**Kick-off: walk-behind vacuum glass lifter for rental**

Our buyer rents site equipment to glazing crews. Crews change weekly, nobody reads the handbook, and machines come back wet, dusty and knocked about. They want an electric vacuum glass lifter that one person leads on foot. We plan 150 a year.

What it must do:

- Lift 600 kg of glass with the pane's centre up to 2.7 m above the floor, and 300 kg up to 3.3 m.
- Hold 300 kg with the glass 1.3 m ahead of the front wheels, at chest height.
- Grip panes from 1.2 x 1.8 m upward with its full holding force.
- Hold a pane upright at any height, pick up 300 kg from flat at 700 mm, turn it between portrait and landscape, and carry it facing sideways.
- Nudge a pane at least 80 mm sideways into its frame without driving.
- Travel at 3 km/h with 600 kg on level, finished floors.

Limits:

- It passes a 950 mm clear opening. While lifting it may take up 2.6 m of floor width.
- Mass up to 1,700 kg, for the rental firm's tail lifts.
- 25 panes on one charge, each with a full lift and 50 m of travel. It recharges overnight from a 230 V socket.
- EN 13155 for building sites: two independent vacuum circuits, each able to hold twice the load alone.
- A stop, a power cut or a burst hose must not drop the glass or let it sink. Overload must be prevented, not left to the operator's judgement.
- It works in rain and glass dust, and is serviced in a rental yard with ordinary tools.

Works cost: 18,000 euro at most. Processes and suppliers are open.

**Design reasoning**

**How far out the glass may hang**

The two loads are really one limit on tipping moment. I put the boom's pivot 1,418 mm behind the front axle and 1,366 mm up, so that much of the boom lies over the machine. The tilt pin is 1,809 mm from the pivot along the boom with one telescope stage home, and 2,579 mm with it out. The pane's face lies 510 mm further. With the boom level that is 0.90 m or 1.67 m ahead of the axle: 600 x 0.90 = 540 kg·m and 300 x 1.67 = 501 kg·m. One ballast suits both.

A plain boom of the full length is simpler, but it holds 600 kg at 1.67 m, or 1,002 kg·m. My ballast is 18 steel plates of 27.6 kg, 496 kg in all, centred 1.36 m behind the axle: 675 kg·m. The plain boom loses. A cast weight needs a pattern; laser-cut plates on two tie rods don't, and that serves the cost limit.

**Wide when lifting, narrow at the door**

A pane turned sideways hangs 300 mm off the centre line, up to 3 m high with 600 kg and 3.7 m with 300 kg. Wheels that pass the opening leave little side margin at that height. I keep 810 mm over the front wheels and add four removable legs, with castors at 1,050 mm each side. The front pair swings and the rear pair plugs into sockets, all on ball lock pins. A castor at its 400 kg rating, with its wheel trailing outward, bends a front leg by 3.9 kN x 684 mm = 2.7 kNm at the lock hole. The 60 x 60 x 4 tube has 11.9 cm³ there: 225 MPa, so it is S355. A sensor at each leg keeps the boom under 15° unless all four are in place.

For travel, a driven front axle needs a differential and separate steering. One bought rear wheel unit drives, brakes and steers under the tiller. At 2% rolling resistance, 2,000 kg needs 392 N x 0.15 m = 59 Nm; the unit gives 160 Nm.

For the sideways nudge, a slide at the boom's tip adds mass where it costs most ballast. Instead the chassis slides on its own 60 mm chromed front axle, in bronze bushes, 50 mm each way. At the end of that travel a wheel with 9.8 kN stands 184 mm outside its bush: 1.8 kNm and 85 MPa. Friction at 0.15 under 19.6 kN is 3 kN; the 40 mm ram gives 12 kN.

**Lifting, reaching and tilting**

Electric spindles need a motor for every axis. One 24 V, 2 kW hydraulic pack with four hand levers works lift, telescope, tilt and shift.

- **Lift.** At -20°, 600 kg acts 2,233 mm from the pivot and the ram 408 mm: 32 kN, or about 43 kN with boom and frame. On an 80 mm bore that is 8.5 MPa, against 16 MPa rated.
- **Booms.** The outer tube is 160 x 120 x 6 in S355. Glass alone puts 10.9 kNm on the boom at the lift pin; if the outer tube took it all, that would be 78 MPa over its 140 cm³. The inner tube, 130 x 90 x 6, sees 6.3 kNm at the front pads: 75 MPa. Nylon pads with selected shims take up the tubes' tolerances.
- **Telescope.** At 63°, 300 kg of glass and some 165 kg of boom and frame push back with 4.1 kN, plus pad friction. A 55 mm bore with a 7.5 MPa relief gives 17.8 kN. The 40 mm rod buckles at 65 kN over the ram's 2,002 mm between pins.
- **Tilt.** Upright at every boom angle, and face-down at trestle height, calls for a wide range; I take 165°. A ram straight onto a 125 mm crank keeps only 125 x cos 82.5° = 16 mm of lever at the ends. A rocker and a curved link keep 47 mm. That still means 2.6 kNm / 47 mm = 55 kN in the link at the high end, and 76 MPa in its bushes (two, 12 mm long on a 30 mm pin). At the low end the ram pulls 51 kN on 3,456 mm² of annulus: 15 MPa. This is the hardest-worked axis: ram (rated 16 MPa) and bushes must be worked out again for the heavier frame below.

Lift, telescope and tilt rams carry their holding valves on the barrel, with steel pilot lines, so no hose holds the load. The telescope and tilt have a valve on each port, because their loads reverse.

Side turn and rotation are by hand, which saves two powered axes. With 600 kg on an upright turn pin, friction in its bushes is about (2 x 20 + 7 kN) x 0.15 x 20 mm = 141 Nm, or 176 N at 0.8 m. Spring plungers lock the turn every 30° and the rotation every 45°. The turn plunger passes through the index plate into a second plate, so it works in double shear.

**Gripping the pane**

Lifting is barred until both gauges read -63 kPa. A 300 mm cup then pulls 4.41 kN. Upright, at a friction of 0.5, four cups hold 1.5 times 600 kg, which is too little. Six hold 2.25 times and cover 1,010 x 1,600 mm, inside the smallest pane. The two outer crossbars draw out 380 mm each for long panes. Each circuit has its own pump, check valve, tank and gauge, and serves three staggered cups. Releasing takes two shrouded buttons, 260 mm apart, held for 2 s. Without grip the relay board stops raising, extending and tilting, even of an empty frame; before release it must allow them while the suction is off.

**Making 150 a year**

Structure is laser-cut plate and sawn hollow section, MAG-welded in jigs. Pivot seats are bored or reamed after welding, because welding draws them. Load pins are 42CrMo4. Boom, rocker, link and wrist turn on them in phosphor bronze, greased through a nipple in the pin's head. One turned hub with two 32010 bearings serves both front wheels, the steering and the frame's rotation. Hood and nose cover are 2 mm DC01 with clearance holes of 8 mm for M6 screws. Rams, drive wheel, power pack, cups, castors and load-moment limiter are bought.

Two steel pipes on one side of the boom carry the tilt's oil, two on the other the vacuum. Hoses and cables hang free across the joints, with length for the full range. A two-passage rotary union takes vacuum to the turning frame.

Assembly starts with the welded chassis, then axle, wheels, drive fork, ballast and legs. Power pack, electrical panel, vacuum units and batteries go in from above. Boxes, booms, wrist and suction frame follow; tiller, nose cover and hood come last. With the hood off, the yard reaches batteries, pumps and fuses from above.

**Check against the brief**

The model has none of the changes called for here: it still has six cups, with the tilt ram and ballast sized for them, and lacks the side turn's adjusting screw and crank, the head's load cell, the relay board's change, and the seals and load mark for wet glass.

- 600 kg at 2.7 m: met in height; the centre reaches 3.0 m at 63°. 300 kg at 3.3 m: met, 3.69 m. The tipping margin, estimated at 1.9, is to be tested.
- 1.3 m ahead of the wheels: met, 1.46 m, with the centre 1.43 m up.
- Smallest pane: met; the cups cover 1,010 x 1,600 mm.
- Upright at any height: met; it takes -63° to 20° at the head, which has -105° to 60°. Flat at 700 mm: met in reach, but missed until an empty frame can tilt; with the telescope out, the boom stands at -5° and the head at -85° to it, inside its -105°. Portrait, landscape and sideways: met; the frame locks every 45° and turns 90° to either side.
- Sideways nudge: met in travel, 100 mm at the front axle, but missed in squareness. The rear wheel stays put, so the machine and its pane also turn by up to 3.7° (100 mm over the 1,560 mm wheelbase), which is 77 mm across a 1.2 m pane. Before release the side turn's index plate needs an adjusting screw that turns the pane back by as much, with a long crank to work it from the floor, because it hangs as high as the pane's centre; setting a pane square this way is to be tested.
- 950 mm opening: met with legs off and the frame turned sideways; 850 mm centred, 880 mm with the axle fully shifted. Floor width: met, 2.36 m over the castor pedals.
- Mass: 1,400 kg expected, to be weighed.
- Speed: met, 3.5 km/h, with the telescope home and the boom under 15°.
- 25 panes: to be tested. Lift, telescope and tilt through their full strokes and back take 10.4 L of oil, or 104 s at 6 L/min and 2 kW. With 52 s of travel at 1.2 kW that is 75 Wh a pane, so 1.9 of 2.9 kWh. Overnight charging: 120 Ah at 15 A is 8 h plus the final phase; to be tested.
- EN 13155: missed above 337 kg. One circuit alone holds only 1.12 times 600 kg. Before release the frame must get twelve cups, in four rows of three on the same 1,010 x 1,600 mm: six to a circuit hold 6 x 4.41 kN x 0.5 = 13.2 kN, or 2.25 times 600 kg. They add cost, and mass at the boom's end, so the tilt ram and the ballast have to be worked out again.
- Stop, power cut, burst hose: to be tested. Tanks and check valves keep the vacuum, and the release valves open only when powered. Overload: missed for a pane flat or sideways. The limiter reads only the moment, so with the boom level its 660 kg become 660 x 2,319 / 1,809 = 846 kg flat, or 758 kg sideways. Before release the head needs a load cell, and the limiter a fourth analogue input for it; its cut-out is to be calibrated with test weights.
- Rain and dust: to be tested. The switch box has foam seals, its mains inlet faces down, and the axle has wipers. Wet glass grips worse than the 0.5 I reckon with, so before release pull tests on wet panes must settle the cups' seals and the load marked for wet glass. In straight rows with gaps between the cups, the smallest pane takes at most fifteen, seven to a circuit, which need a friction of 0.38; with less, the wet load falls under 600 kg, a miss to put to the buyer.
- Ordinary tools: missed at two points; the four hub nuts need a hook spanner, and the funnel grease nipples a pointed nozzle on the gun. I supply both with each machine, for the yard to keep, if the buyer agrees; he is still to be asked.
- Cost: not costed; quotes and shop hours must be set against the 18,000 euro. Plate ballast, shared hubs, stock tube and the two hand-turned axes serve it.

Two more points stay open. A sideways pane lies inside the line of the wheels, so it must be carried ahead of them or above them; more offset would cost side stability, so the buyer must say if that will do. And the legs give about 1 mm per kN on uneven floors, by estimate; the lean with 600 kg sideways at full height is to be tested, and may call for stiffer tubes.

design.py (build123d, millimetres) builds the pieces and their assembly, and ends with product, the parts list, where each made piece names the folder of its shop programs. Part 1 of 5:

FILE: design.py
"""Walk-behind vacuum glazing robot, 600 kg, six cups. x points rearward from the front axle; the near side is -y."""

from functools import cache
from math import acos, asin, atan2, cos, degrees, hypot, pi, radians, sin, sqrt, tan

from build123d import *


# ---------------------------------------------------------------- sizes

# Wheels and front axle
WHEEL_D, WHEEL_W, OVER_WHEELS = 430, 110, 810
AXLE_Z, AXLE_D, SHIFT = WHEEL_D / 2, 60, 50
AXLE_SHOULDER = 290
AXLE_BOSS_D, AXLE_BOSS_Y, AXLE_BOSS_L, AXLE_SEAT = 90, 172, 60, 70
AXLE_BUSH_L, AXLE_PLAY, WIPER_W = 44, 0.15, 7  # the play lets the loaded axle bend in its bushes
SHIFT_X, SHIFT_ARM_Y, SHIFT_ARM_T, SHIFT_ARM_R, SHIFT_FLANGE_PITCH = 110, -80, 25, 48, 56
SHIFT_BOSS_D, SHIFT_BOSS_L, SHIFT_SEAT, ARM_SCREW_HOLE = 76, 60, AXLE_D + 0.05, 12.5
SHIFT_SPIGOT, SHIFT_FLOAT, SHIFT_THREAD_L, SHIFT_WASHER_T = 20, 1, 25, 3  # the arm floats on the rod's spigot, along it and across
SHIFT_PORTS, SHIFT_PORT_R, FLOW_VALVE_L = (34, 160), 41, 48
DRIVE_X, DRIVE_D, DRIVE_W = 1560, 300, 100
DRIVE_FACE, DRIVE_CAN_D, DRIVE_SCREW_R = 58, 136, 86

# Tub
CLEARANCE, FLOOR_T, WALL_T, SIDE_T = 150, 10, 10, 8
FLOOR_Z = CLEARANCE + FLOOR_T
TUB_X, TUB_HALF, FLOOR_END = 240, 318, 1235
INSIDE = TUB_HALF - SIDE_T
KEEL_Y, KEEL_T, KEEL_TOP, KEEL_NOSE = 180, 12, 300, -110
NOSE_FLOOR = -40  # the floor runs on between the keels, and braces them against the shift ram
CROSS_X, CROSS_T, CROSS_H = 720, WALL_T, 260
RAM_LUG_Y, RAM_LUG_T, FOOT_FLATS = 52, 25, 30
PACK_X, PACK_Z, PACK_PITCH = 889, 509, 90
WALL_HOLE, NOSE_HOLE_Z, CROSS_HOLE_Y, CROSS_HOLE_Z = (90, 50, 22), 425, 125, 360
BULKHEAD_HOLE, BULKHEAD_HOLE_Y, BULKHEAD_HOLE_Z = (134, 80, 30), 137, 735

# Hood and nose cover
SHEET, COVER_HOLE = 2, 8  # the covers' M6 screws have room for what welding draws
HOOD_CENTRE, HOOD_R, HOOD_HALF, HOOD_END, BEVEL_DROP = (1170, -835), 1650, 255, 1180, 46
SKIRT_R, SIDE_R, HOOD_SCREW_R, HOOD_SCREW_ANGLES = 1570, 1600, 1586, (-33, -18, -3)
SLOT_X, SLOT_W, SLOT_R = 790, 130, 30
NOSE_HALF, NOSE_TOP, NOSE_LOW = KEEL_Y + KEEL_T, 476, 266
NOSE_KNEE, NOSE_TIP = 60, (-125, 360)
NOSE_SCREWS = [(-70, 283), (190, 283)]

# Mast, spine and counterweights
PIVOT, LEAN = (1418, 1366), 14
MAST_W, MAST_H, MAST_WALL, MAST_TOP, STAY_H = 200, 100, 8, 48, 420
BOX_SCREWS = [(across, along) for across in (-55, 55) for along in (-395, -485)]
SPINE_Y, SPINE_T, TAIL_X, ARCH_Z, DECK_Z, DECK_T, STEER_PLATE_T = 106, 12, 1714, 366, 588, 3, 20
ARCH_FOOT, ARCH_CORNER, ARCH_R = (1213, 188), 1400, 150
WEIGHT_T, WEIGHTS = 20, 9
WEIGHT_Y = SPINE_Y + SPINE_T
WEIGHT_FACE = WEIGHT_Y + WEIGHTS * WEIGHT_T
TIE_RODS, TIE_D, TIE_THREAD = [(1340, 480), (1667, 480)], 30, 28
TIE_SHORT = 4  # at each end, so that the washers clamp a pack of thin plates too
DECK_SCREWS_X = (1230, 1450, 1690)

# Stabilizers: all four legs come off by hand, which leaves a width of 850 for doors
# The castors stand on the floor, and hold 600 kg side-turned at full height 550 inside the tipping line; the legs give about 1 mm for each kN on an uneven floor
LEG, LEG_WALL, LEG_TIP, CASTOR_Y = 60, 4, 1110, 1050
SWING_X, SWING_Y, SWING_TAIL, SWING_LOCK, LUG_R, LOCK_ANGLES = 385, 368, 24, 40, 57, (-85, -45, 0, 45, 85)
BRACKET, BRACKET_T, LUG_GAP, LEG_SLEEVE, LEG_SLEEVE_HOLE, LEG_CAP_T = (164, 90), 10, 62, 30, 30.25, 3
SOCKET_X, SOCKET, SOCKET_END, SOCKET_PIN_Y = 1125, 70, 360, 340
LEG_Z = FLOOR_Z + SOCKET / 2
CASTOR_PLATE, CASTOR_PITCH, FOOT_T, CASTOR_D, CASTOR_H, CASTOR_TRAIL = (135, 110), (105, 80), 8, 125, 155, 42
CASTOR_Z = LEG_Z - LEG / 2 - FOOT_T
CASTOR_SHIM = CASTOR_Z - CASTOR_H
LEG_SENSOR, LEG_SENSOR_L, LEG_SENSOR_GAP, LEG_SENSOR_OUT, RIB_OFF = 12, 45, 2, 8, 30
LEG_FLAG = SWING_Y - SWING_TAIL - TUB_HALF - BRACKET_T - LEG_SENSOR_GAP
LEG_CAP_PLAY, PLUG_CAP_DEPTH = 1, LEG_SENSOR_OUT + LEG_SENSOR_GAP  # a cap stands on its tube's lower wall, and the weld closes the play
LEG_CAP = LEG - 2 * LEG_WALL - LEG_CAP_PLAY
LEG_PIN, LOCK_D, LOCK_HOLE = 20, 12, 12.5

# Bearing hub, shared by both front wheels, the steering head and the frame's rotation: two 32010 bearings and a KMK 10 nut
HUB_D, HUB_L, HUB_FLANGE_D, HUB_FLANGE_T, HUB_PCD = 100, 70, 155, 14, 130
BEARING_BORE, BEARING_D, BEARING_W, NUT_T, THREAD_L, SPINDLE_BORE = 50, 80, 20, 11, 16, 22

# Fork and tiller
CROWN_Z, CROWN_L, CROWN_T, FORK_T = 312, 220, 15, 12
FORK_SHIM, FORK_SHIM_W = 2, 32  # the drive unit enters the welded fork with this much play a side
FORK_Y = DRIVE_FACE + FORK_SHIM
STEER_LOCK, STEER_STOP_R, STEER_STOP_L, STEER_STOP_D, FORK_STOP_D = 90, 93, 30, 20, 25
POST_D, POST_TOP, BLOCK = 40, 690, 60
TILLER_PIVOT, TILLER, TILLER_WALL, EAR_T = (1605, 735), 50, 3, 10
SHIN_ANGLE, SHIN_L, SHIN_TAIL, STEM_ANGLE, STEM_L, TILLER_SWING = 56, 205, 35, 82, 510, 60
STOP_D, STOP_WALL, GAS_ALONG, GAS_SPARE, STEM_HOLE, STEM_HOLE_D = 25, 6, 170, 2, 45, 16

# Boom: u runs along it from the pivot, v upward across it; inner parts as drawn, fully extended
BOOM_ANGLE, BOOM_LOW, BOOM_HIGH, STROKE = 47.5, -20, 63, 770
OUTER, INNER, BOOM_WALL, BOOM_V = (160, 120), (130, 90), 6, 202
OUTER_TAIL, TAIL_MITRE, OUTER_MOUTH, COLLAR_L, COLLAR_T = -143, 22, 1280, 60, 12  # the tail passes the tiller with room for a finger
INNER_TAIL, INNER_TIP, TIP_MITRE = 660, 2175, 35
TIP_PLATE_L, TIP_PLATE_T, HEAD_TONGUE = 280, 8, 2060
CHEEK_T = 12
LIFT_FOOT, LIFT_PIN, LIFT_BAR, LIFT_BAR_D = (845, 240), (474, -22), (472, 350), 30
LIFT_SPARE = 8  # the lift ram's stroke beyond each end of the boom's range, so that its pressure always shows the load
ANGLE_SENSOR, ANGLE_SENSOR_PITCH, ANGLE_SENSOR_FOOT = (0, 80), 48, 5  # on the far cheek
TELE_FOOT, TELE_PIN = (148, 53), (2150, 53)
# The tubes leave 18 for two pads, and 15.5 at the worst of their tolerances; two bare pads and their play need 14
PAD, PAD_T, SHIM_T, PAD_GROOVE, PAD_SCREW_DEPTH, FRONT_PAD_PITCH, REAR_PAD_PITCH, REAR_PAD_U = (60, 88), 6.8, 2, (20, 2.5), 2, 66, 44, 40
PAD_SINK = 13.4 + 2 * PAD_SCREW_DEPTH
# 1/2 in pipes in twin clamps DIN 3015-3, size 2. The upper pipe lies further forward, and spacers hold both off the plates, so that a spanner goes on each union
PIPE_D, PIPE_WALL, PIPE_PITCH, PIPE_FROM, PIPE_L, PIPE_STAGGER = 12.7, 1.5, 29, 45, 1255, 60
CLAMP_U, CLAMP, CLAMP_H, CLAMP_SPACER, CLAMP_SPACER_T = 150, (30, 53), 27, (30, 44), 10

# Tilt linkage
TILT_PIN, ROCKER_PIVOT, TILT_FOOT = (2579, 68), (2309, 113), (1645, 373)
ROCKER_L, LINK_L, LINK_SPACER, CRANK_R, CRANK_ANGLE = 286, 405, (200, 34), 125, 72  # the link stays well off dead centre at both ends
TILT_LOW, TILT_HIGH = -105, 60  # the ram ends before a drawn-out crossbar reaches the telescope ram
WRIST_T, LINK_T, ROCKER_T = 25, 12, 10
LINK_Y, ROCKER_Y = WRIST_T / 2 + 0.5, WRIST_T / 2 + LINK_T + 1

# Pins and bushes: tempered pins in bronze, greased through the pin; a bush is bored over size by more than its press closes it in
MAIN_PIN, LINK_PIN, TILLER_PIN, PIN_PLAY, PIN_FLOAT, END_PLAY = 40, 30, 20, 0.06, 0.5, 0.5
PIN_HEAD_T, PIN_FLAT, PIN_STOP = 5, 2, (10, 30)
NIPPLE, NIPPLE_DEPTH, GREASE_HOLE, GREASE_REACH = 8, 10, 4, 62
PRESS, SMALL_PRESS, CUP_PRESS, CLOSE_IN = 0.08, 0.06, 0.05, 0.1
MAIN_SEAT, LINK_SEAT, TILLER_SEAT, BOSS_D, ROCKER_BOSS_D, TILLER_BOSS_D, BUSH_FLANGE = 48, 36, 24, 70, 52, 32, 4
WELD_GAP = 0.3

# Wrist and suction frame: n runs from the side-turn pin toward the pane
TURN_REACH, CLEVIS_GAP, CLEVIS_T, CLEVIS_R = 210, 140, 15, 90
TURN_INDEX_R, TURN_HOLE, INDEX_Z, INDEX_T, TURN_OVER = 80, 20.5, 50, 15, 1
TURN_PLUNGER, ROLL_PLUNGER = (20, 30, 32), (12, 20, 15)  # pin, thread, stroke
DISC_N, DISC_D, DISC_T, ROLL_INDEX_R, INDEX_HOLE = 125, 260, 15, 108, 12.5
LOCK_PLATE_Z = INDEX_Z - 1 - INDEX_T
HUB_N = DISC_N + DISC_T + 8
CENTRE_N, CENTRE_T = HUB_N + HUB_FLANGE_T, 10
RAIL, RAIL_WALL, BAR_WALL, RAIL_PITCH, RUNGS = 60, 4, 3, 340, (-465, -170, 170, 465)
RAIL_N = CENTRE_N + CENTRE_T + RAIL / 2
CUP_D, CUP_COLUMN, CUP_ROW, BAR_END = 300, 355, 650, 425
SLEEVE, SLEEVE_L, SLIDE, SLIDE_L, SLIDE_STEP, SLIDE_PIN = 70, 80, 50, 600, 190, 570
SLIDE_STOP, SLIDE_OVER, SLIDE_SLOT = 530, 3, 11
SLIDE_ROOT = CUP_ROW - RAIL / 2 - RAIL_WALL
RAIL_END = SLIDE_ROOT - 4
HOLDER_T, HOLDER_BASE, HOLDER_HALF, CUP_SCREW, CUP_PORT, CUP_FACE, CUP_ROCK = 4, 38, 62, 36, 72, 98, 7
CUP_SLEEVE, CUP_SLEEVE_WALL, CUP_SLEEVE_HOLE = 20, 3.5, 20.25
MANIFOLD_A, MANIFOLD_PITCH, HOSE_HOLE, HOSE_HOLE_D = 168, 60, 112, 20
UNION_THREAD, UNION_PITCH, UNION_STUD, UNION_PORT_R, UNION_PORTS = 24, 1.5, 24, 36, (14, 28)
UNION_STEM, UNION_FLAT, UNION_INLETS, INLET_L = 21.5, 8, (87, 109), 24
COIL_R, COIL_PITCH, COIL_TURNS, COIL_FROM = 26, 40, 4, 330

# Control boxes
BOX_X, BOX_W, BOX_Z, BOX_H, BOX_DEPTH, BOX_T, BOX_LIP = 1328, 300, 1004, 324, 248, 3, 25
BOX_COVER_SCREWS = [(x, z) for x in (-125, 125) for z in (-147, 147)]
LEVER_PITCH, LEVER_OUT, LEVER_L, VALVE_SCREW, SOUNDER_OUT = 37, 150, 125, 100, 20
BOX_HOSE_SLOT, CLINCH_HOLE, EARTH_STUD = (0, 110, 250, 90, 20), 6.4, (120, -110)
INLET, SEAL_W, SEAL_T = (-90, 205), 10, 3  # the mains inlet faces down
SHROUD_L, SHROUD_MAINS, SHROUD_EARTH = 70, 3.5, -5  # the inlet's rear housing, and the two holes of its gland
BOARD, BOARD_T, BOARD_R, BOARD_PITCH, BOARD_UP, STANDOFF = (250, 110), 1.6, 3, (80, 70), 75, 10
TERMINAL_PITCH, TERMINAL_Y = 18, 49
LOWER_TERMINALS = ["lift spool", "other spools", "pump contactor", "limiter", "limiter supply", "controller", "valve 2", "switch 2", "pump 2", "valve 1", "switch 1", "pump 1", "supply"]
UPPER_TERMINALS = ["alarm", "button 2", "button 1", "siren", "lamp", "suction", "gauge 2", "gauge 1", "meter", "stop", "key"]
PANEL_HOLES = {"Stop switch": [(-85, 150, 22)], "Key switch": [(-85, 75, 22)], "Release button": [(-130, 208, 22), (130, 208, 22)], "Suction button": [(-25, 160, 22)],
               "Battery meter": [(45, 195, 52)], "Vacuum gauge": [(0, 105, 63), (90, 105, 63)], "Safe lamp": [(-78, 208, 22)], "Siren": [(-30, 208, 22)]}

# Equipment in the tub
BATTERY, BATTERY_X, BATTERY_BAR, BATTERY_PAD = (407, 177, 215), 480, (40, 388, 8), (300, 20, 4)
BATTERY_GAP = KEEL_Y - BATTERY[1]  # the foam pads are squeezed by a quarter
TANK_D, TANK_WALL, TANK_L, TANK_X, TANK_Y, TANK_UP = 102, 3, 305, 470, 251, 157
SADDLE_T, SADDLE_W, SADDLE_H, SADDLE_FOOT, TANK_PORT, PORT_BOSS = 5, 108, 230, 42, 26, (22, 12)
PUMP_X, PUMP_PITCH, RELEASE_X, RELEASE_PITCH = -55, (130, 64), 62, 56
PANEL, PANEL_CENTRE, PANEL_T, PANEL_EARTH = (256, 500), (868, 440), 12, (20, -215)
UNITS = {  # centre on the panel, screw pitch, size, terminals
    "Traction controller": ((-62, 140), (90, 180), (114, 160, 66), 9), "Charger": ((-62, -125), (90, 210), (114, 190, 70), 4), "Load limiter": ((62, 69), (104, 0), (84, 72, 40), 6),
    "Line contactor": ((70, 170), (0, 104), (56, 84, 70), 3), "Main fuse": ((70, -40), (0, 120), (36, 100, 36), 2), "Fuse block": ((70, -180), (0, 100), (50, 80, 36), 4)}

PITCH = {3: 0.5, 4: 0.7, 5: 0.8, 6: 1, 8: 1.25, 10: 1.5, 12: 1.75, 16: 2, 20: 2.5}
G14, G14_PITCH = 13.16, 1.337  # pipe thread G1/4
G18, G18_PITCH = 9.73, 0.907  # pipe thread G1/8

# ---------------------------------------------------------------- worked-out geometry

X, Y, Z = Vector(1, 0, 0), Vector(0, 1, 0), Vector(0, 0, 1)
BASE = (Align.CENTER, Align.CENTER, Align.MIN)


def polar(r, angle, centre=(0, 0)):
    return centre[0] + r * cos(radians(angle)), centre[1] + r * sin(radians(angle))


def span(a, b):
    return hypot(b[0] - a[0], b[1] - a[1])


def heading(a, b):
    return degrees(atan2(b[1] - a[1], b[0] - a[0]))


def grid(w, h, centre=(0, 0)):
    """The corners of a hole pattern w by h."""
    return sorted({(centre[0] + i * w / 2, centre[1] + j * h / 2) for i in (-1, 1) for j in (-1, 1)})


def ring(d, count, start=0):
    return [polar(d / 2, start + k * 360 / count) for k in range(count)]


def bulkhead_x(z):
    """The bulkhead's rear face, which is also the mast's front face."""
    return PIVOT[0] - MAST_W / 2 / cos(radians(LEAN)) - (PIVOT[1] - z) * tan(radians(LEAN))


def terminal_x(name):
    row = UPPER_TERMINALS if name in UPPER_TERMINALS else LOWER_TERMINALS
    return (row.index(name) - (len(row) - 1) / 2) * TERMINAL_PITCH


def studs(name):
    """Where the terminals stand on a unit of the drive panel, from the lowest up."""
    _, _, (w, h, deep), count = UNITS[name]
    return [(0, h * ((k + 0.5) / count - 0.5), deep) for k in range(count)]


def hood_z(x, r=HOOD_R):
    return HOOD_CENTRE[1] + sqrt(r * r - (x - HOOD_CENTRE[0]) ** 2)


def lift_ram_length(angle):
    reach, bearing = hypot(*LIFT_PIN), angle + heading((0, 0), LIFT_PIN)
    return span(LIFT_FOOT, polar(reach, 180 - bearing, PIVOT))


def linkage(tilt):
    """The link's pin in the wrist and the rocker's top pin, at a tilt from the boom's line."""
    crank = polar(CRANK_R, CRANK_ANGLE + tilt, TILT_PIN)
    d = span(ROCKER_PIVOT, crank)
    opening = degrees(acos((ROCKER_L**2 + d * d - LINK_L**2) / (2 * ROCKER_L * d)))
    return crank, polar(ROCKER_L, heading(ROCKER_PIVOT, crank) + opening, ROCKER_PIVOT)


def gas_length(swing):
    return span(GAS_FOOT, polar(GAS_ALONG, SHIN_ANGLE - swing, TILLER_PIVOT))


GAS_FOOT = polar((TILLER + STOP_D) / 2 / cos(radians(TILLER_SWING / 2)), SHIN_ANGLE - TILLER_SWING / 2 - 90, TILLER_PIVOT)  # also the axis of the tiller's stop
CRANK_PIN, ROCKER_TOP = linkage(-BOOM_ANGLE)
HOOD_SCREWS = [polar(HOOD_SCREW_R, 90 - angle, HOOD_CENTRE) for angle in HOOD_SCREW_ANGLES]
HOOD_FRONT, HOOD_REAR = (degrees(asin((x - HOOD_CENTRE[0]) / HOOD_R)) for x in (TUB_X, HOOD_END))
HOOD_MID = (HOOD_FRONT + HOOD_REAR) / 2
SKIRT_CENTRE = polar(-BEVEL_DROP, 90 - HOOD_MID, HOOD_CENTRE)
BEVEL_SLOPE = degrees(atan2(BEVEL_DROP, TUB_HALF - HOOD_HALF))
BULKHEAD_H = (hood_z(HOOD_END) - 8 - FLOOR_Z) / cos(radians(LEAN))
BULKHEAD_HOLES = grid(2 * BULKHEAD_HOLE_Y, 0, (0, (BULKHEAD_HOLE_Z - FLOOR_Z) / cos(radians(LEAN))))
MAST_FOOT = (FLOOR_Z - PIVOT[1]) / cos(radians(LEAN))
KNEE_MITRE = (STEM_ANGLE - SHIN_ANGLE) / 2
COLLAR_U = OUTER_MOUTH - COLLAR_L / 2
CHEEK_Y = OUTER[1] / 2 + CHEEK_T
HEAD_Y = INNER[1] / 2 + CHEEK_T
CLAMP_Y = CHEEK_Y + CLAMP_SPACER_T
PIPE_Y = CLAMP_Y + CLAMP_H / 2
HUB_SCREWS = ring(HUB_PCD, 6)
UNION_N = HUB_N + HUB_L + THREAD_L
AXLE_NIPPLE = (AXLE_BUSH_L + AXLE_BOSS_L - WIPER_W) / 2
SLIDE_RANGE = (-SLIDE_OVER, 2 * SLIDE_STEP + SLIDE_OVER)
STOP_SLOT_Z, STOP_SLOT_L = SLIDE_ROOT - SLIDE_STOP + SLIDE_STEP, SLIDE_RANGE[1] - SLIDE_RANGE[0] + 10  # for an M10 screw
BOARD_HOLES = grid(*BOARD_PITCH) + grid(3 * BOARD_PITCH[0], BOARD_PITCH[1])
DRIVE_SCREWS = [polar(DRIVE_SCREW_R, angle) for angle in (0, 60, 120, 180)]
STEER_HUB_Z = ARCH_Z - HUB_FLANGE_T
SADDLE_SCREW = TANK_L / 2 + SADDLE_FOOT - 14
TANK_FACE = TANK_L / 2 + SADDLE_T + PORT_BOSS[1]
HOSE_HOLES = [(-HOSE_HOLE, HOSE_HOLE), (HOSE_HOLE, -HOSE_HOLE)]

LIFT_RAM = (80, 100, 50, MAIN_PIN, 36, 2 * RAM_LUG_Y - 1, OUTER[1] - 1, lift_ram_length(BOOM_LOW) - LIFT_SPARE, lift_ram_length(BOOM_HIGH) - lift_ram_length(BOOM_LOW) + 2 * LIFT_SPARE, 810)
TELE_RAM = (55, 65, 40, LINK_PIN, 28, OUTER[1] - 1, INNER[1] - 1, span(TELE_FOOT, TELE_PIN) - STROKE, STROKE, 885)
TILT_CLOSED, TILT_OPEN = (span(TILT_FOOT, linkage(tilt)[1]) for tilt in (TILT_HIGH, TILT_LOW))
TILT_RAM = (75, 85, 35, LINK_PIN, 27, INNER[1] - 1, WRIST_T, TILT_CLOSED, TILT_OPEN - TILT_CLOSED, 446)
PORT_BLOCK, PORT_OUT, PILOT_D, PILOT_ANGLE = (28, 44), 11, 6, 50
PRESSURE_PORTS = [(-LIFT_RAM[1] / 2 - PORT_OUT, PORT_BLOCK[1] / 2, LIFT_RAM[4] + up) for up in (85, 115)]
GAS_STROKE = gas_length(0) - gas_length(TILLER_SWING)

# ---------------------------------------------------------------- sketches and features


def outline(*corners):
    """A polygon; a corner (x, y, r) is rounded."""
    with BuildSketch() as sketch:
        with BuildLine():
            Polyline(*[c[:2] for c in corners], close=True)
        make_face()
        for c in corners:
            if len(c) == 3:
                fillet(sketch.vertices().sort_by_distance((*c[:2], 0))[0], c[2])
    return sketch.sketch


def belt(*rounds):
    """The outline that a belt takes anticlockwise round circles (x, y, r); r is negative in a hollow."""
    runs = []
    for a, b in zip(rounds, rounds[1:] + rounds[:1]):
        out = heading(a, b) - degrees(acos((a[2] - b[2]) / span(a, b)))
        runs.append((polar(a[2], out, a), polar(b[2], out, b)))
    with BuildSketch() as sketch:
        with BuildLine():
            for run, following in zip(runs, runs[1:] + runs[:1]):
                straight = Line(*run)
                if span(run[1], following[0]) > 0.001:
                    TangentArc(run[1], following[0], tangent=straight % 1)
        make_face()
    return sketch.sketch


def folded(t, r, *path):
    """The section of a sheet t thick that lies left of the path, bent with inside radius r."""
    ways = [heading(a, b) for a, b in zip(path, path[1:])]
    right, left = [path[0]], [polar(t, ways[0] + 90, path[0])]
    for corner, before, after in zip(path[1:], ways, ways[1:]):
        turn = (after - before + 180) % 360 - 180
        right.append((*corner, r + t * (turn > 0)))
        left.append((*polar(t / cos(radians(turn / 2)), before + turn / 2 + 90, corner), r + t * (turn < 0)))
    return outline(*right, path[-1], polar(t, ways[-1] + 90, path[-1]), *left[::-1])


def hollow(w, h, wall):
    """A cold-formed hollow section, EN 10219."""
    with BuildSketch() as sketch:
        RectangleRounded(w, h, 2 * wall)
        RectangleRounded(w - 2 * wall, h - 2 * wall, wall, mode=Mode.SUBTRACT)
    return sketch.sketch


def turned(*points):
    """A half section (radius, z), to revolve about Z."""
    with BuildSketch(Plane.XZ) as sketch:
        with BuildLine():
            Polyline(*points, close=True)
        make_face()
    return sketch.sketch


def holes(d, *centres):
    with Locations(*centres):
        Circle(d / 2, mode=Mode.SUBTRACT)


def slots(length, width, *centres, rotation=0):
    with Locations(*centres):
        SlotOverall(length, width, rotation, mode=Mode.SUBTRACT)


def rod(d, length, way, *starts, mode=Mode.ADD):
    with Locations(*[Plane(start, z_dir=way) for start in starts]):
        Cylinder(d / 2, length, align=BASE, mode=mode)


def drilled(d, depth, way, *mouths):
    rod(d, depth, way, *mouths, mode=Mode.SUBTRACT)


def tapped(m, depth, way, *mouths):
    """A blind thread, with its core hole three pitches deeper."""
    drilled(m, depth, way, *mouths)
    drilled(core(m), depth + 3 * PITCH[m], way, *mouths)


def core(m):
    return {8: 6.8, 12: 10.2}.get(m, m - PITCH[m])


def block(w, d, h, *feet, mode=Mode.ADD):
    with Locations(*feet):
        Box(w, d, h, align=BASE, mode=mode)


def hexagon(af, z, height):
    with BuildSketch(Plane.XY.offset(z)) as sketch:
        RegularPolygon(af / 2, 6, major_radius=False)
    return Solid.extrude(sketch.sketch.face(), (0, 0, height))


def mitre(z, angle, keep):
    """A saw cut through the axis at z, which rises toward +x by the angle."""
    return dict(bisect_by=Plane((0, 0, z), z_dir=(-sin(radians(angle)), 0, cos(radians(angle)))), keep=keep)


def plain_plate(w, h, t, r=2):
    with BuildPart() as part:
        with BuildSketch():
            RectangleRounded(w, h, r)
        extrude(amount=t)
    return part.part


def plain_tube(w, wall, length):
    with BuildPart() as part:
        extrude(hollow(w, w, wall), length)
    return part.part


def round_tube(d, wall, length):
    with BuildPart() as part:
        with BuildSketch():
            Circle(d / 2)
            holes(d - 2 * wall, (0, 0))
        extrude(amount=length)
    return part.part


def round_bar(d, length):
    with BuildPart() as part:
        Cylinder(d / 2, length, align=BASE)
    return part.part

# ---------------------------------------------------------------- chassis


@cache
def make_floor():
    step = bulkhead_x(FLOOR_Z) + 8
    with BuildPart() as part:
        with BuildSketch():
            half = [(NOSE_FLOOR, KEEL_Y), (TUB_X, KEEL_Y), (TUB_X, INSIDE), (step, INSIDE), (step, WEIGHT_FACE), (FLOOR_END, WEIGHT_FACE, 20)]
            add(outline(*[(x, -y, *r) for x, y, *r in half], *half[::-1]))
            holes(8, *grid(2 * SADDLE_SCREW, 2 * TANK_Y, (TANK_X, 0)))
            holes(20, (TUB_X - 20, 0), (CROSS_X - 20, 0), (LIFT_FOOT[0] + 90, 0), (bulkhead_x(FLOOR_Z) + MAST_W / 2, 0))  # drains
        extrude(amount=FLOOR_T)
    return part.part


@cache
def make_side_plate():
    top = hood_z(HOOD_CENTRE[0], SIDE_R) + 5
    with BuildPart() as part:
        with BuildSketch():
            add(outline((TUB_X, CLEARANCE, 8), (bulkhead_x(CLEARANCE), CLEARANCE), (bulkhead_x(top), top), (TUB_X, top)))
            with Locations(HOOD_CENTRE):
                Circle(SIDE_R, mode=Mode.INTERSECT)
            holes(6, *HOOD_SCREWS)
            holes(11, *grid(PACK_PITCH, 0, (PACK_X, PACK_Z)))
            holes(LEG_SENSOR + 2, (SWING_X, LEG_Z))
        extrude(amount=SIDE_T)
    return part.part


def gable(height, shoulder):
    """A wall across the tub, whose top corners follow the hood's bevels."""
    return outline((-INSIDE, 0), (INSIDE, 0), (INSIDE, height - shoulder), (HOOD_HALF, height), (-HOOD_HALF, height), (-INSIDE, height - shoulder))


@cache
def make_front_plate():
    with BuildPart() as part:
        with BuildSketch():
            add(gable(hood_z(TUB_X) - 3 - FLOOR_Z, 50))
            with Locations(*grid(2 * KEEL_Y + KEEL_T, 0)):
                Rectangle(KEEL_T + WELD_GAP, 2 * (KEEL_TOP - FLOOR_Z), mode=Mode.SUBTRACT)
            with Locations((0, NOSE_HOLE_Z - FLOOR_Z)):
                RectangleRounded(*WALL_HOLE, mode=Mode.SUBTRACT)
        extrude(amount=WALL_T)
    return part.part


@cache
def make_keel():
    with BuildPart() as part:
        with BuildSketch():
            add(outline((KEEL_NOSE, KEEL_TOP, 10), (KEEL_NOSE, AXLE_Z, 30), (-45, CLEARANCE, 40), (TUB_X - 70, CLEARANCE, 40), (TUB_X - 30, FLOOR_Z), (CROSS_X, FLOOR_Z), (CROSS_X, KEEL_TOP)))
            holes(AXLE_BOSS_D, (0, AXLE_Z))
            holes(9, *grid(SHIFT_FLANGE_PITCH, SHIFT_FLANGE_PITCH, (SHIFT_X, AXLE_Z)))
            holes(6, *NOSE_SCREWS)
        extrude(amount=KEEL_T)
        tapped(6, 20, -Y, (BATTERY_X, KEEL_TOP, KEEL_T / 2))
    return part.part


def boss(d, seat, length):
    """A boss that is welded into a hole of diameter d; its seat is bored after welding."""
    r = (d - WELD_GAP) / 2
    with BuildPart() as part:
        revolve(turned((seat / 2 + 1, 0), (r - 1, 0), (r, 1), (r, length - 1), (r - 1, length), (seat / 2 + 1, length), (seat / 2, length - 1), (seat / 2, 1)), Axis.Z)
    return part.part


def bush(shaft, seat, length, flange=0):
    """A bronze bush that enters toward -z; the flange lies on z = 0."""
    r, out = (shaft + CLOSE_IN) / 2, (seat + (PRESS if seat >= MAIN_SEAT else SMALL_PRESS)) / 2
    top = [(out, 0), (out + 6, 0), (out + 6, flange), (r + 0.5, flange), (r, flange - 0.5)] if flange else [(out, 0), (r + 0.5, 0), (r, -0.5)]
    with BuildPart() as part:
        revolve(turned((r, 0.5 - length), (r + 0.5, -length), (out - 0.5, -length), (out, 1.5 - length), *top), Axis.Z)
    return part.part


@cache
def make_axle_boss():
    """Its nipple feeds the room between bush and wiper."""
    with BuildPart() as part:
        add(boss(AXLE_BOSS_D, AXLE_SEAT, AXLE_BOSS_L))
        drilled(NIPPLE, AXLE_BOSS_D / 2, -X, (0, 0, AXLE_NIPPLE))
    return part.part


@cache
def make_axle_bush():
    return bush(AXLE_D + AXLE_PLAY, AXLE_SEAT, AXLE_BUSH_L, BUSH_FLANGE)


@cache
def make_cross_wall():
    with BuildPart() as part:
        with BuildSketch():
            Rectangle(2 * INSIDE, CROSS_H, align=(Align.CENTER, Align.MIN))
            with Locations(*grid(2 * CROSS_HOLE_Y, 0, (0, CROSS_HOLE_Z - FLOOR_Z))):
                RectangleRounded(*WALL_HOLE, mode=Mode.SUBTRACT)
        extrude(amount=CROSS_T)
    return part.part


@cache
def make_ram_lug():
    """The lift ram is lowered into the notch with its foot pin."""
    wall, top = WALL_T / cos(radians(LEAN)), FLOOR_Z + CROSS_H
    x, seat, half = LIFT_FOOT[0], LIFT_FOOT[1] - FOOT_FLATS / 2, MAIN_PIN / 2 + 0.2
    with BuildPart() as part:
        with BuildSketch():
            add(outline((CROSS_X + CROSS_T, FLOOR_Z), (bulkhead_x(FLOOR_Z) - wall, FLOOR_Z), (bulkhead_x(top) - wall, top), (x + 70, KEEL_TOP, 100),
                        (x + half, KEEL_TOP, 6), (x + half, seat, 6), (x - half, seat, 6), (x - half, KEEL_TOP, 6), (CROSS_X + CROSS_T, KEEL_TOP)))
        extrude(amount=RAM_LUG_T)
        tapped(10, 25, -Y, (x, seat, RAM_LUG_T / 2))
    return part.part


@cache
def make_bulkhead():
    with BuildPart() as part:
        with BuildSketch():
            add(gable(BULKHEAD_H, 44))
            with Locations(*BULKHEAD_HOLES):
                RectangleRounded(*BULKHEAD_HOLE, mode=Mode.SUBTRACT)
        extrude(amount=WALL_T)
    return part.part


@cache
def make_mast():
    with BuildPart() as part:
        extrude(Plane.XY.offset(MAST_TOP) * hollow(MAST_W, MAST_H, MAST_WALL), MAST_FOOT - MAST_TOP - MAST_W)
        split(**mitre(MAST_FOOT, LEAN, Keep.TOP))
        drilled(BOSS_D, MAST_H, Y, (0, -MAST_H / 2, 0))
        drilled(8, MAST_H, Y, *[(x, -MAST_H / 2, z) for x, z in BOX_SCREWS])
    return part.part


@cache
def make_mast_cap():
    return plain_plate(MAST_W - 8, MAST_H - 8, 6, 12)


@cache
def make_pivot_boss():
    return boss(BOSS_D, MAIN_SEAT, OUTER[1] - 2 * (BUSH_FLANGE + END_PLAY))


@cache
def make_main_bush():
    return bush(MAIN_PIN, MAIN_SEAT, 36, BUSH_FLANGE)


@cache
def make_mast_stay():
    return plain_plate(2 * SPINE_Y, STAY_H, WALL_T)


@cache
def make_spine_cheek():
    top = DECK_Z - DECK_T
    with BuildPart() as part:
        with BuildSketch():
            add(outline((bulkhead_x(FLOOR_Z), FLOOR_Z), (FLOOR_END, FLOOR_Z), (FLOOR_END, ARCH_FOOT[1] + 22), (ARCH_CORNER, ARCH_Z, ARCH_R), (TAIL_X, ARCH_Z), (TAIL_X, top), (bulkhead_x(top), top)))
            holes(TIE_D + 1, *TIE_RODS)
            holes(LEG_SENSOR, (SOCKET_X, LEG_Z))
        extrude(amount=SPINE_T)
        tapped(6, 14, -Y, *[(x, top, SPINE_T / 2) for x in DECK_SCREWS_X])
    return part.part


@cache
def make_steering_plate():
    with BuildPart() as part:
        with BuildSketch():
            Rectangle(2 * (TAIL_X - WALL_T - DRIVE_X), 2 * SPINE_Y)
            holes(HUB_D + 0.5, (0, 0))
            holes(11, *HUB_SCREWS)
        extrude(amount=STEER_PLATE_T)
    return part.part


@cache
def make_tail_plate():
    return plain_plate(2 * SPINE_Y, DECK_Z - DECK_T - ARCH_Z, WALL_T)


@cache
def make_deck_cover():
    front = bulkhead_x(DECK_Z) + 32
    notch = front + MAST_W / cos(radians(LEAN))
    with BuildPart() as part:
        with BuildSketch():
            half = [(notch, MAST_H / 2 + 3, 5), (front, MAST_H / 2 + 3, 2), (front, WEIGHT_Y - 0.5, 2), (TAIL_X, WEIGHT_Y - 0.5, 2)]
            add(outline(*[(x, -y, r) for x, y, r in half], *half[::-1]))
            holes(POST_D + 6, (DRIVE_X, 0))
            holes(COVER_HOLE - 1, *[(x, side * (SPINE_Y + SPINE_T / 2)) for x in DECK_SCREWS_X for side in (-1, 1)])
        extrude(amount=DECK_T)
    return part.part


@cache
def make_counterweight():
    low, notch, roof = ARCH_FOOT[1], SOCKET / 2 + 7, LEG_Z + SOCKET / 2 + 5
    with BuildPart() as part:
        with BuildSketch():
            add(outline((bulkhead_x(low) + 10, low, 5), (SOCKET_X - notch, low, 3), (SOCKET_X - notch, roof, 10), (SOCKET_X + notch, roof, 10), (SOCKET_X + notch, low, 3), (*ARCH_FOOT, 10),
                        (ARCH_CORNER, ARCH_Z, ARCH_R), (TAIL_X, ARCH_Z, 5), (TAIL_X, DECK_Z, 5), (bulkhead_x(DECK_Z) + 10, DECK_Z, 5)))
            holes(TIE_D + 1, *TIE_RODS)
        extrude(amount=WEIGHT_T)
    return part.part


@cache
def make_tie_rod():
    length = 2 * (WEIGHT_FACE - TIE_SHORT)
    with BuildPart() as part:
        revolve(turned((0, 0), (TIE_D / 2 - 1, 0), (TIE_D / 2, 1), (TIE_D / 2, length - 1), (TIE_D / 2 - 1, length), (0, length)), Axis.Z)
        tapped(12, TIE_THREAD, Z, (0, 0, 0))
        tapped(12, TIE_THREAD, -Z, (0, 0, length))
    return part.part


@cache
def make_battery_stop():
    """Welded only on the side away from the batteries."""
    return plain_plate(2 * KEEL_Y - 20, 30, CROSS_T)


@cache
def make_battery_bar():
    with BuildPart() as part:
        with BuildSketch():
            RectangleRounded(*BATTERY_BAR[:2], 5)
            holes(6.6, *grid(0, 2 * KEEL_Y + KEEL_T))
        extrude(amount=BATTERY_BAR[2])
    return part.part


# ---------------------------------------------------------------- hood and nose cover


@cache
def make_hood_crown():
    """Rolled about the hood's centre, which is the origin; the slot passes the lift ram."""
    with BuildPart() as part:
        with BuildSketch(Plane.XZ):
            with BuildLine():
                inside, outside = (CenterArc((0, 0), r, 90 - HOOD_REAR, HOOD_REAR - HOOD_FRONT) for r in (HOOD_R, HOOD_R + SHEET))
                Line(inside @ 0, outside @ 0)
                Line(inside @ 1, outside @ 1)
            make_face()
        extrude(amount=HOOD_HALF, both=True)
        with BuildSketch(Plane.XY.rotated((0, degrees(asin((SLOT_X - HOOD_CENTRE[0]) / HOOD_R)), 0))):
            RectangleRounded(HOOD_R, SLOT_W, SLOT_R, align=(Align.MIN, Align.CENTER))
        extrude(amount=2 * HOOD_R, mode=Mode.SUBTRACT)
    return part.part


def bevel_edges():
    """The bevel strip's upper and lower edge (front, middle, rear), each point along the strip and down its slope, and its rolled radius."""
    slope, edges = radians(BEVEL_SLOPE), []
    for centre, down in ((HOOD_CENTRE, 0.1), (SKIRT_CENTRE, hypot(BEVEL_DROP, TUB_HALF - HOOD_HALF) - 0.1)):
        front, rear = (asin((x - centre[0]) / HOOD_R) - radians(HOOD_MID) for x in (TUB_X, HOOD_END))
        edges.append([(HOOD_R * sin(a), down + HOOD_R * (1 - cos(a)) * sin(slope)) for a in (front, 0, rear)])
    chord, rise = edges[0][2][0], (edges[0][2][1] - 0.1) / tan(slope)
    return edges, (chord**2 + rise**2) / (2 * rise)


def hood_bevel(side):
    """A strip rolled about Y; its inside passes through the origin."""
    edges, r = bevel_edges()
    upper, lower = ([(x, side * y) for x, y in edge] for edge in edges)
    with BuildPart() as part:
        with BuildSketch(Plane.XY.offset(-100)):
            with BuildLine():
                ThreePointArc(*upper)
                Line(upper[2], lower[2])
                ThreePointArc(*lower)
                Line(lower[0], upper[0])
            make_face()
        extrude(amount=200, dir=Z)
        with BuildSketch(Plane.XZ):
            with Locations((0, -r)):
                Circle(r + SHEET)
                Circle(r, mode=Mode.SUBTRACT)
        extrude(amount=200, both=True, mode=Mode.INTERSECT)
    return part.part


@cache
def make_hood_bevel_near():
    return hood_bevel(-1)


@cache
def make_hood_bevel_far():
    return hood_bevel(1)


@cache
def make_hood_skirt():
    with BuildPart() as part:
        with BuildSketch():
            add(outline((TUB_X, 0), (HOOD_END, 0), (HOOD_END, HOOD_R), (TUB_X, HOOD_R)))
            with Locations(SKIRT_CENTRE):
                Circle(HOOD_R, mode=Mode.INTERSECT)
            holes(2 * SKIRT_R, HOOD_CENTRE)
            holes(COVER_HOLE, *HOOD_SCREWS)
        extrude(amount=SHEET)
    return part.part


NOSE_LINE = [(TUB_X - 1, NOSE_TOP), (NOSE_KNEE, NOSE_TOP), NOSE_TIP, (NOSE_TIP[0], NOSE_LOW)]


@cache
def make_nose_top():
    with BuildPart() as part:
        extrude(folded(SHEET, 3, *NOSE_LINE), 2 * NOSE_HALF, dir=Z)
    return part.part


@cache
def make_nose_side():
    with BuildPart() as part:
        with BuildSketch():
            add(outline(NOSE_LINE[0], (*NOSE_LINE[1], 5), (*NOSE_LINE[2], 5), (*NOSE_LINE[3], 2), (NOSE_LINE[0][0], NOSE_LOW, 2)))
            holes(COVER_HOLE, *NOSE_SCREWS)
        extrude(amount=SHEET)
    return part.part


# ---------------------------------------------------------------- axle, hubs and steering


def journal(z, way=1):
    """From a shoulder at z: the seat of a hub's two bearings, a relief and the M50 x 1.5 thread of its nut."""
    r = BEARING_BORE / 2
    return [(radius, z + way * along) for radius, along in ((r, 0), (r, HUB_L - 4), (r - 1.2, HUB_L - 4), (r - 1.2, HUB_L - 1), (r, HUB_L - 1), (r, HUB_L + THREAD_L - 1.5), (r - 1.5, HUB_L + THREAD_L))]


@cache
def make_front_axle():
    end = AXLE_SHOULDER + HUB_L + THREAD_L
    with BuildPart() as part:
        revolve(turned((0, -end), *journal(-AXLE_SHOULDER, -1)[::-1], (AXLE_D / 2 - 1, -AXLE_SHOULDER), (AXLE_D / 2, 2 - AXLE_SHOULDER),
                       (AXLE_D / 2, AXLE_SHOULDER - 2), (AXLE_D / 2 - 1, AXLE_SHOULDER), *journal(AXLE_SHOULDER), (0, end)), Axis.Z)
        tapped(12, 28, X, (-AXLE_D / 2, 0, -SHIFT_ARM_Y))
    return part.part


@cache
def make_shift_arm():
    with BuildPart() as part:
        with BuildSketch():
            add(belt((SHIFT_X, 0, 28), (0, 0, SHIFT_ARM_R), (10 - SHIFT_ARM_R, 18, 10), (10 - SHIFT_ARM_R, -18, 10), (0, 0, SHIFT_ARM_R)))
            holes(SHIFT_BOSS_D, (0, 0))
            holes(SHIFT_SPIGOT + SHIFT_FLOAT, (SHIFT_X, 0))
        extrude(amount=SHIFT_ARM_T)
        drilled(ARM_SCREW_HOLE, SHIFT_ARM_R, X, (-SHIFT_ARM_R, 0, SHIFT_ARM_T / 2))
    return part.part


@cache
def make_shift_boss():
    """Welded into the shift arm from both sides, it keeps the arm square on the axle against the ram's offset thrust"""
    with BuildPart() as part:
        add(boss(SHIFT_BOSS_D, SHIFT_SEAT, SHIFT_BOSS_L))
        drilled(ARM_SCREW_HOLE, SHIFT_BOSS_D / 2, -X, (0, 0, SHIFT_BOSS_L / 2))
    return part.part


@cache
def make_bearing_hub():
    seat, body, flange = (BEARING_D - CUP_PRESS) / 2, HUB_D / 2, HUB_FLANGE_D / 2
    with BuildPart() as part:
        revolve(turned((seat + 1, 0), (flange - 1, 0), (flange, 1), (flange, HUB_FLANGE_T - 1), (flange - 1, HUB_FLANGE_T), (body, HUB_FLANGE_T), (body, HUB_L - 1), (body - 1, HUB_L), (seat + 1, HUB_L), (seat, HUB_L - 1),
                       (seat, HUB_L - BEARING_W), (seat - 4, HUB_L - BEARING_W), (seat - 4, BEARING_W), (seat, BEARING_W), (seat, 1)), Axis.Z)
        drilled(10, HUB_FLANGE_T, Z, *HUB_SCREWS)
    return part.part


def spindle(plate, collar, post=0):
    """Spigot in the plate that it is welded to, collar, and journal from z = 0; with a post above it, or else hollow and tapped for the rotary union."""
    r, end = 0 if post else SPINDLE_BORE / 2, post or HUB_L + THREAD_L
    above = [(POST_D / 2 - PIN_PLAY / 2, HUB_L + THREAD_L), (POST_D / 2 - PIN_PLAY / 2, end - 1), (POST_D / 2 - 1, end)] if post else []
    mouth = [(0, -collar - plate)] if post else [(r, 2 - collar - plate), (r + 2, -collar - plate)]
    with BuildPart() as part:
        revolve(turned(*mouth, (BEARING_BORE / 2 - 1, -collar - plate), (BEARING_BORE / 2, 1 - collar - plate), (BEARING_BORE / 2, -collar), (AXLE_D / 2, -collar), (AXLE_D / 2, 0), *journal(0), *above, (r, end)), Axis.Z)
        if post:
            drilled(10, POST_D, X, (-POST_D / 2, 0, end - BLOCK / 2))
        else:
            drilled(UNION_THREAD, UNION_STUD + 2 * UNION_PITCH, -Z, (0, 0, end))
            drilled(UNION_THREAD - UNION_PITCH, UNION_STUD + 5 * UNION_PITCH, -Z, (0, 0, end))
    return part.part


@cache
def make_steering_spindle():
    return spindle(CROWN_T, STEER_HUB_Z - CROWN_Z - CROWN_T, POST_TOP - STEER_HUB_Z)


@cache
def make_fork_crown():
    with BuildPart() as part:
        with BuildSketch():
            RectangleRounded(CROWN_L, 2 * (FORK_Y + FORK_T + 10), 10)
            holes(BEARING_BORE + WELD_GAP, (0, 0))
        extrude(amount=CROWN_T)
    return part.part


@cache
def make_fork_stop():
    """It stands on the crown, and meets a steering stop at full lock."""
    return round_bar(FORK_STOP_D, STEER_STOP_L)


@cache
def make_steering_stop():
    return round_bar(STEER_STOP_D, STEER_STOP_L)


@cache
def make_fork_cheek():
    top, saddle = CROWN_Z - DRIVE_D / 2, DRIVE_CAN_D / 2 + 1
    with BuildPart() as part:
        with BuildSketch():
            add(outline((-104, -26, 12), (104, -26, 12), (CROWN_L / 2 - 2, top), (2 - CROWN_L / 2, top)))
            slots(4 * saddle, 2 * saddle, (0, -saddle), rotation=90)
            holes(11, *DRIVE_SCREWS)
        extrude(amount=FORK_T)
    return part.part


@cache
def make_fork_shim():
    """Slid in between gearbox and cheek, under two screws; the fitter picks its gauge to fill what welding has left"""
    with BuildPart() as part:
        with BuildSketch():
            SlotArc(Edge.make_circle(DRIVE_SCREW_R, end_angle=heading((0, 0), DRIVE_SCREWS[1]), start_angle=0), FORK_SHIM_W)
            holes(11, *DRIVE_SCREWS[:2])
        extrude(amount=FORK_SHIM)
    return part.part


@cache
def make_tiller_block():
    with BuildPart() as part:
        Box(BLOCK, BLOCK, BLOCK, align=BASE)
        drilled(POST_D, BLOCK, Z, (0, 0, 0))
        drilled(10.5, BLOCK, X, (-BLOCK / 2, 0, BLOCK / 2))
    return part.part


@cache
def make_tiller_ear():
    foot = POST_TOP - BLOCK + 18
    with BuildPart() as part:
        with BuildSketch():
            add(belt((*TILLER_PIVOT, 26), (DRIVE_X - 16, POST_TOP - 14, 8), (DRIVE_X - 16, foot, 8), (DRIVE_X + 22, foot, 8), (*GAS_FOOT, STOP_D / 2 + 5)))
            holes(TILLER_PIN, TILLER_PIVOT)
            holes(8, GAS_FOOT)
        extrude(amount=EAR_T)
    return part.part


@cache
def make_tiller_stop():
    """Between the ears; the lowered tiller lies on it, and so does the tail of the upright one."""
    return round_tube(STOP_D, STOP_WALL, BLOCK)


@cache
def make_tiller_shin():
    with BuildPart() as part:
        extrude(Plane.XY.offset(-SHIN_TAIL) * hollow(TILLER, TILLER, TILLER_WALL), SHIN_TAIL + SHIN_L + TILLER)
        split(**mitre(SHIN_L, KNEE_MITRE, Keep.BOTTOM))
        drilled(TILLER_BOSS_D, TILLER, Y, (0, -TILLER / 2, 0))
    return part.part


@cache
def make_tiller_stem():
    with BuildPart() as part:
        extrude(Plane.XY.offset(-TILLER) * hollow(TILLER, TILLER, TILLER_WALL), STEM_L + TILLER)
        split(**mitre(0, -KNEE_MITRE, Keep.TOP))
        drilled(8.5, TILLER, Y, (0, -TILLER / 2, STEM_L - 25))
        drilled(STEM_HOLE_D, TILLER_WALL, X, (-TILLER / 2, 0, STEM_HOLE))
    return part.part


@cache
def make_tiller_boss():
    return boss(TILLER_BOSS_D, TILLER_SEAT, BLOCK - 2 * (2 + END_PLAY))

@cache
def make_tiller_bush():
    return bush(TILLER_PIN, TILLER_SEAT, 20, 2)


@cache
def make_spring_pad():
    with BuildPart() as part:
        with BuildSketch():
            RectangleRounded(30, 36, 4)
            holes(8, (0, 0))
        extrude(amount=BLOCK / 2 + EAR_T - TILLER / 2)
    return part.part


# ---------------------------------------------------------------- pins

PIN_HEAD = {MAIN_PIN: (54, 8, 12), LINK_PIN: (46, 6, 8), TILLER_PIN: (32, 6, 8)}  # head and washer diameter, washer thickness, screw


def pin(d, grip, *outlets):
    """A headed pin, a little longer than its fork is wide; the head lies on z = 0.

    A load pin has grease outlets at these depths, a nipple's thread in its head, and a flat toward +x that lies against a stop on the fork.
    """
    (head, _, m), r, length = PIN_HEAD[d], (d - PIN_PLAY) / 2, grip + PIN_FLOAT
    with BuildPart() as part:
        revolve(turned((0, -length), (r - 1, -length), (r, 2 - length), (r, 0), (head / 2, 0), (head / 2, PIN_HEAD_T - 1), (head / 2 - 1, PIN_HEAD_T), (0, PIN_HEAD_T)), Axis.Z)
        tapped(m, 2 * m + 4, Z, (0, 0, -length))
        if outlets:
            block(head, head, PIN_HEAD_T, ((d + head) / 2 + PIN_FLAT, 0, 0), mode=Mode.SUBTRACT)
            drilled(NIPPLE, NIPPLE_DEPTH, -Z, (0, 0, PIN_HEAD_T))
            drilled(core(NIPPLE), grease_way(outlets), -Z, (0, 0, PIN_HEAD_T))
            drilled(GREASE_HOLE, d, X, *[(0, 0, -depth) for depth in outlets])
    return part.part


def grease_way(outlets):
    return PIN_HEAD_T + max(outlets) + 6


def pin_washer(d):
    head, t, m = PIN_HEAD[d]
    hole, sink = m / 2 + 0.5, 1.12 * m
    with BuildPart() as part:
        revolve(turned((hole, 0), (head / 2, 0), (head / 2, t - 1), (head / 2 - 1, t), (sink, t), (hole, t - sink + hole)), Axis.Z)
    return part.part


ROCKER_GRIP, CRANK_GRIP = 2 * (ROCKER_Y + ROCKER_T), 2 * (LINK_Y + LINK_T)
PIN_SIZES = {  # diameter, width of the fork, grease outlets
    "Boom pin": (MAIN_PIN, 2 * CHEEK_Y, GREASE_REACH), "Tilt pin": (MAIN_PIN, 2 * HEAD_Y, HEAD_Y), "Turn pin": (MAIN_PIN, CLEVIS_GAP + 2 * CLEVIS_T, GREASE_REACH),
    "Cheek pin": (LINK_PIN, 2 * CHEEK_Y, GREASE_REACH), "Head pin": (LINK_PIN, 2 * HEAD_Y, HEAD_Y),
    "Rocker pin": (LINK_PIN, ROCKER_GRIP, *[ROCKER_GRIP / 2 + side * (LINK_Y + LINK_T / 2) for side in (-1, 0, 1)]), "Crank pin": (LINK_PIN, CRANK_GRIP, CRANK_GRIP / 2),
    "Short pin": (TILLER_PIN, BLOCK + 2 * EAR_T)}


@cache
def make_boom_pin():
    return pin(*PIN_SIZES["Boom pin"])


@cache
def make_tilt_pin():
    return pin(*PIN_SIZES["Tilt pin"])


@cache
def make_turn_pin():
    return pin(*PIN_SIZES["Turn pin"])


@cache
def make_cheek_pin():
    return pin(*PIN_SIZES["Cheek pin"])


@cache
def make_head_pin():
    return pin(*PIN_SIZES["Head pin"])


@cache
def make_rocker_pin():
    return pin(*PIN_SIZES["Rocker pin"])


@cache
def make_crank_pin():
    return pin(*PIN_SIZES["Crank pin"])


@cache
def make_short_pin():
    return pin(*PIN_SIZES["Short pin"])


@cache
def make_pin_stop():
    """Welded on the three sides away from the pin"""
    return plain_plate(*PIN_STOP, PIN_HEAD_T)


@cache
def make_foot_pin():
    """Its flattened ends are screwed down into the ram lugs; +x is up"""
    r, half, shoulder = (MAIN_PIN - PIN_PLAY) / 2, RAM_LUG_Y + RAM_LUG_T, RAM_LUG_Y - END_PLAY
    with BuildPart() as part:
        revolve(turned((0, -half), (r - 1, -half), (r, 1 - half), (r, half - 1), (r - 1, half), (0, half)), Axis.Z)
        block(MAIN_PIN, MAIN_PIN, half - shoulder, *[(x, 0, z) for x, _ in grid(FOOT_FLATS + MAIN_PIN, 0) for z in (-half, shoulder)], mode=Mode.SUBTRACT)
        drilled(11, MAIN_PIN, X, *[(-MAIN_PIN / 2, 0, z) for z, _ in grid(2 * RAM_LUG_Y + RAM_LUG_T, 0)])
    return part.part


@cache
def make_large_washer():
    return pin_washer(MAIN_PIN)


@cache
def make_link_washer():
    return pin_washer(LINK_PIN)


@cache
def make_small_washer():
    return pin_washer(TILLER_PIN)


# ---------------------------------------------------------------- stabilizers


@cache
def make_leg_bracket():
    """Tapped in its middle for the leg's sensor."""
    with BuildPart() as part:
        with BuildSketch():
            RectangleRounded(*BRACKET, 4)
            holes(LEG_SENSOR, (0, 0))
        extrude(amount=BRACKET_T)
    return part.part


@cache
def make_leg_lug():
    """The leg swings about the origin; -y points out from the tub."""
    root, half = SWING_Y - TUB_HALF - BRACKET_T, BRACKET[0] / 2 - 7
    with BuildPart() as part:
        with BuildSketch():
            add(belt((half, root, 0), (-half, root, 0), (0, 0, LUG_R)))
            holes(LEG_PIN, (0, 0))
            holes(LOCK_HOLE, *[polar(SWING_LOCK, angle - 90) for angle in LOCK_ANGLES])
        extrude(amount=BRACKET_T)
    return part.part


@cache
def make_swing_leg():
    with BuildPart() as part:
        extrude(Plane.XY.offset(-SWING_TAIL) * hollow(LEG, LEG, LEG_WALL), SWING_TAIL + LEG_TIP - SWING_Y)
        drilled(LEG_SLEEVE_HOLE, LEG, Y, (0, -LEG / 2, 0))
        drilled(LOCK_HOLE, LEG, Y, (0, -LEG / 2, SWING_LOCK))
    return part.part


@cache
def make_leg_sleeve():
    """It spreads the pin's 35 kN over the leg's walls; welded in and dressed flush"""
    return round_tube(LEG_SLEEVE, (LEG_SLEEVE - LEG_PIN) / 2, LEG)


@cache
def make_leg_rib():
    """Behind the bracket, it leads the leg's moment from the side plate into floor and keel"""
    return plain_plate(INSIDE - KEEL_Y - KEEL_T, LEG_Z + LUG_GAP / 2 + BRACKET_T - FLOOR_Z, WALL_T, 10)
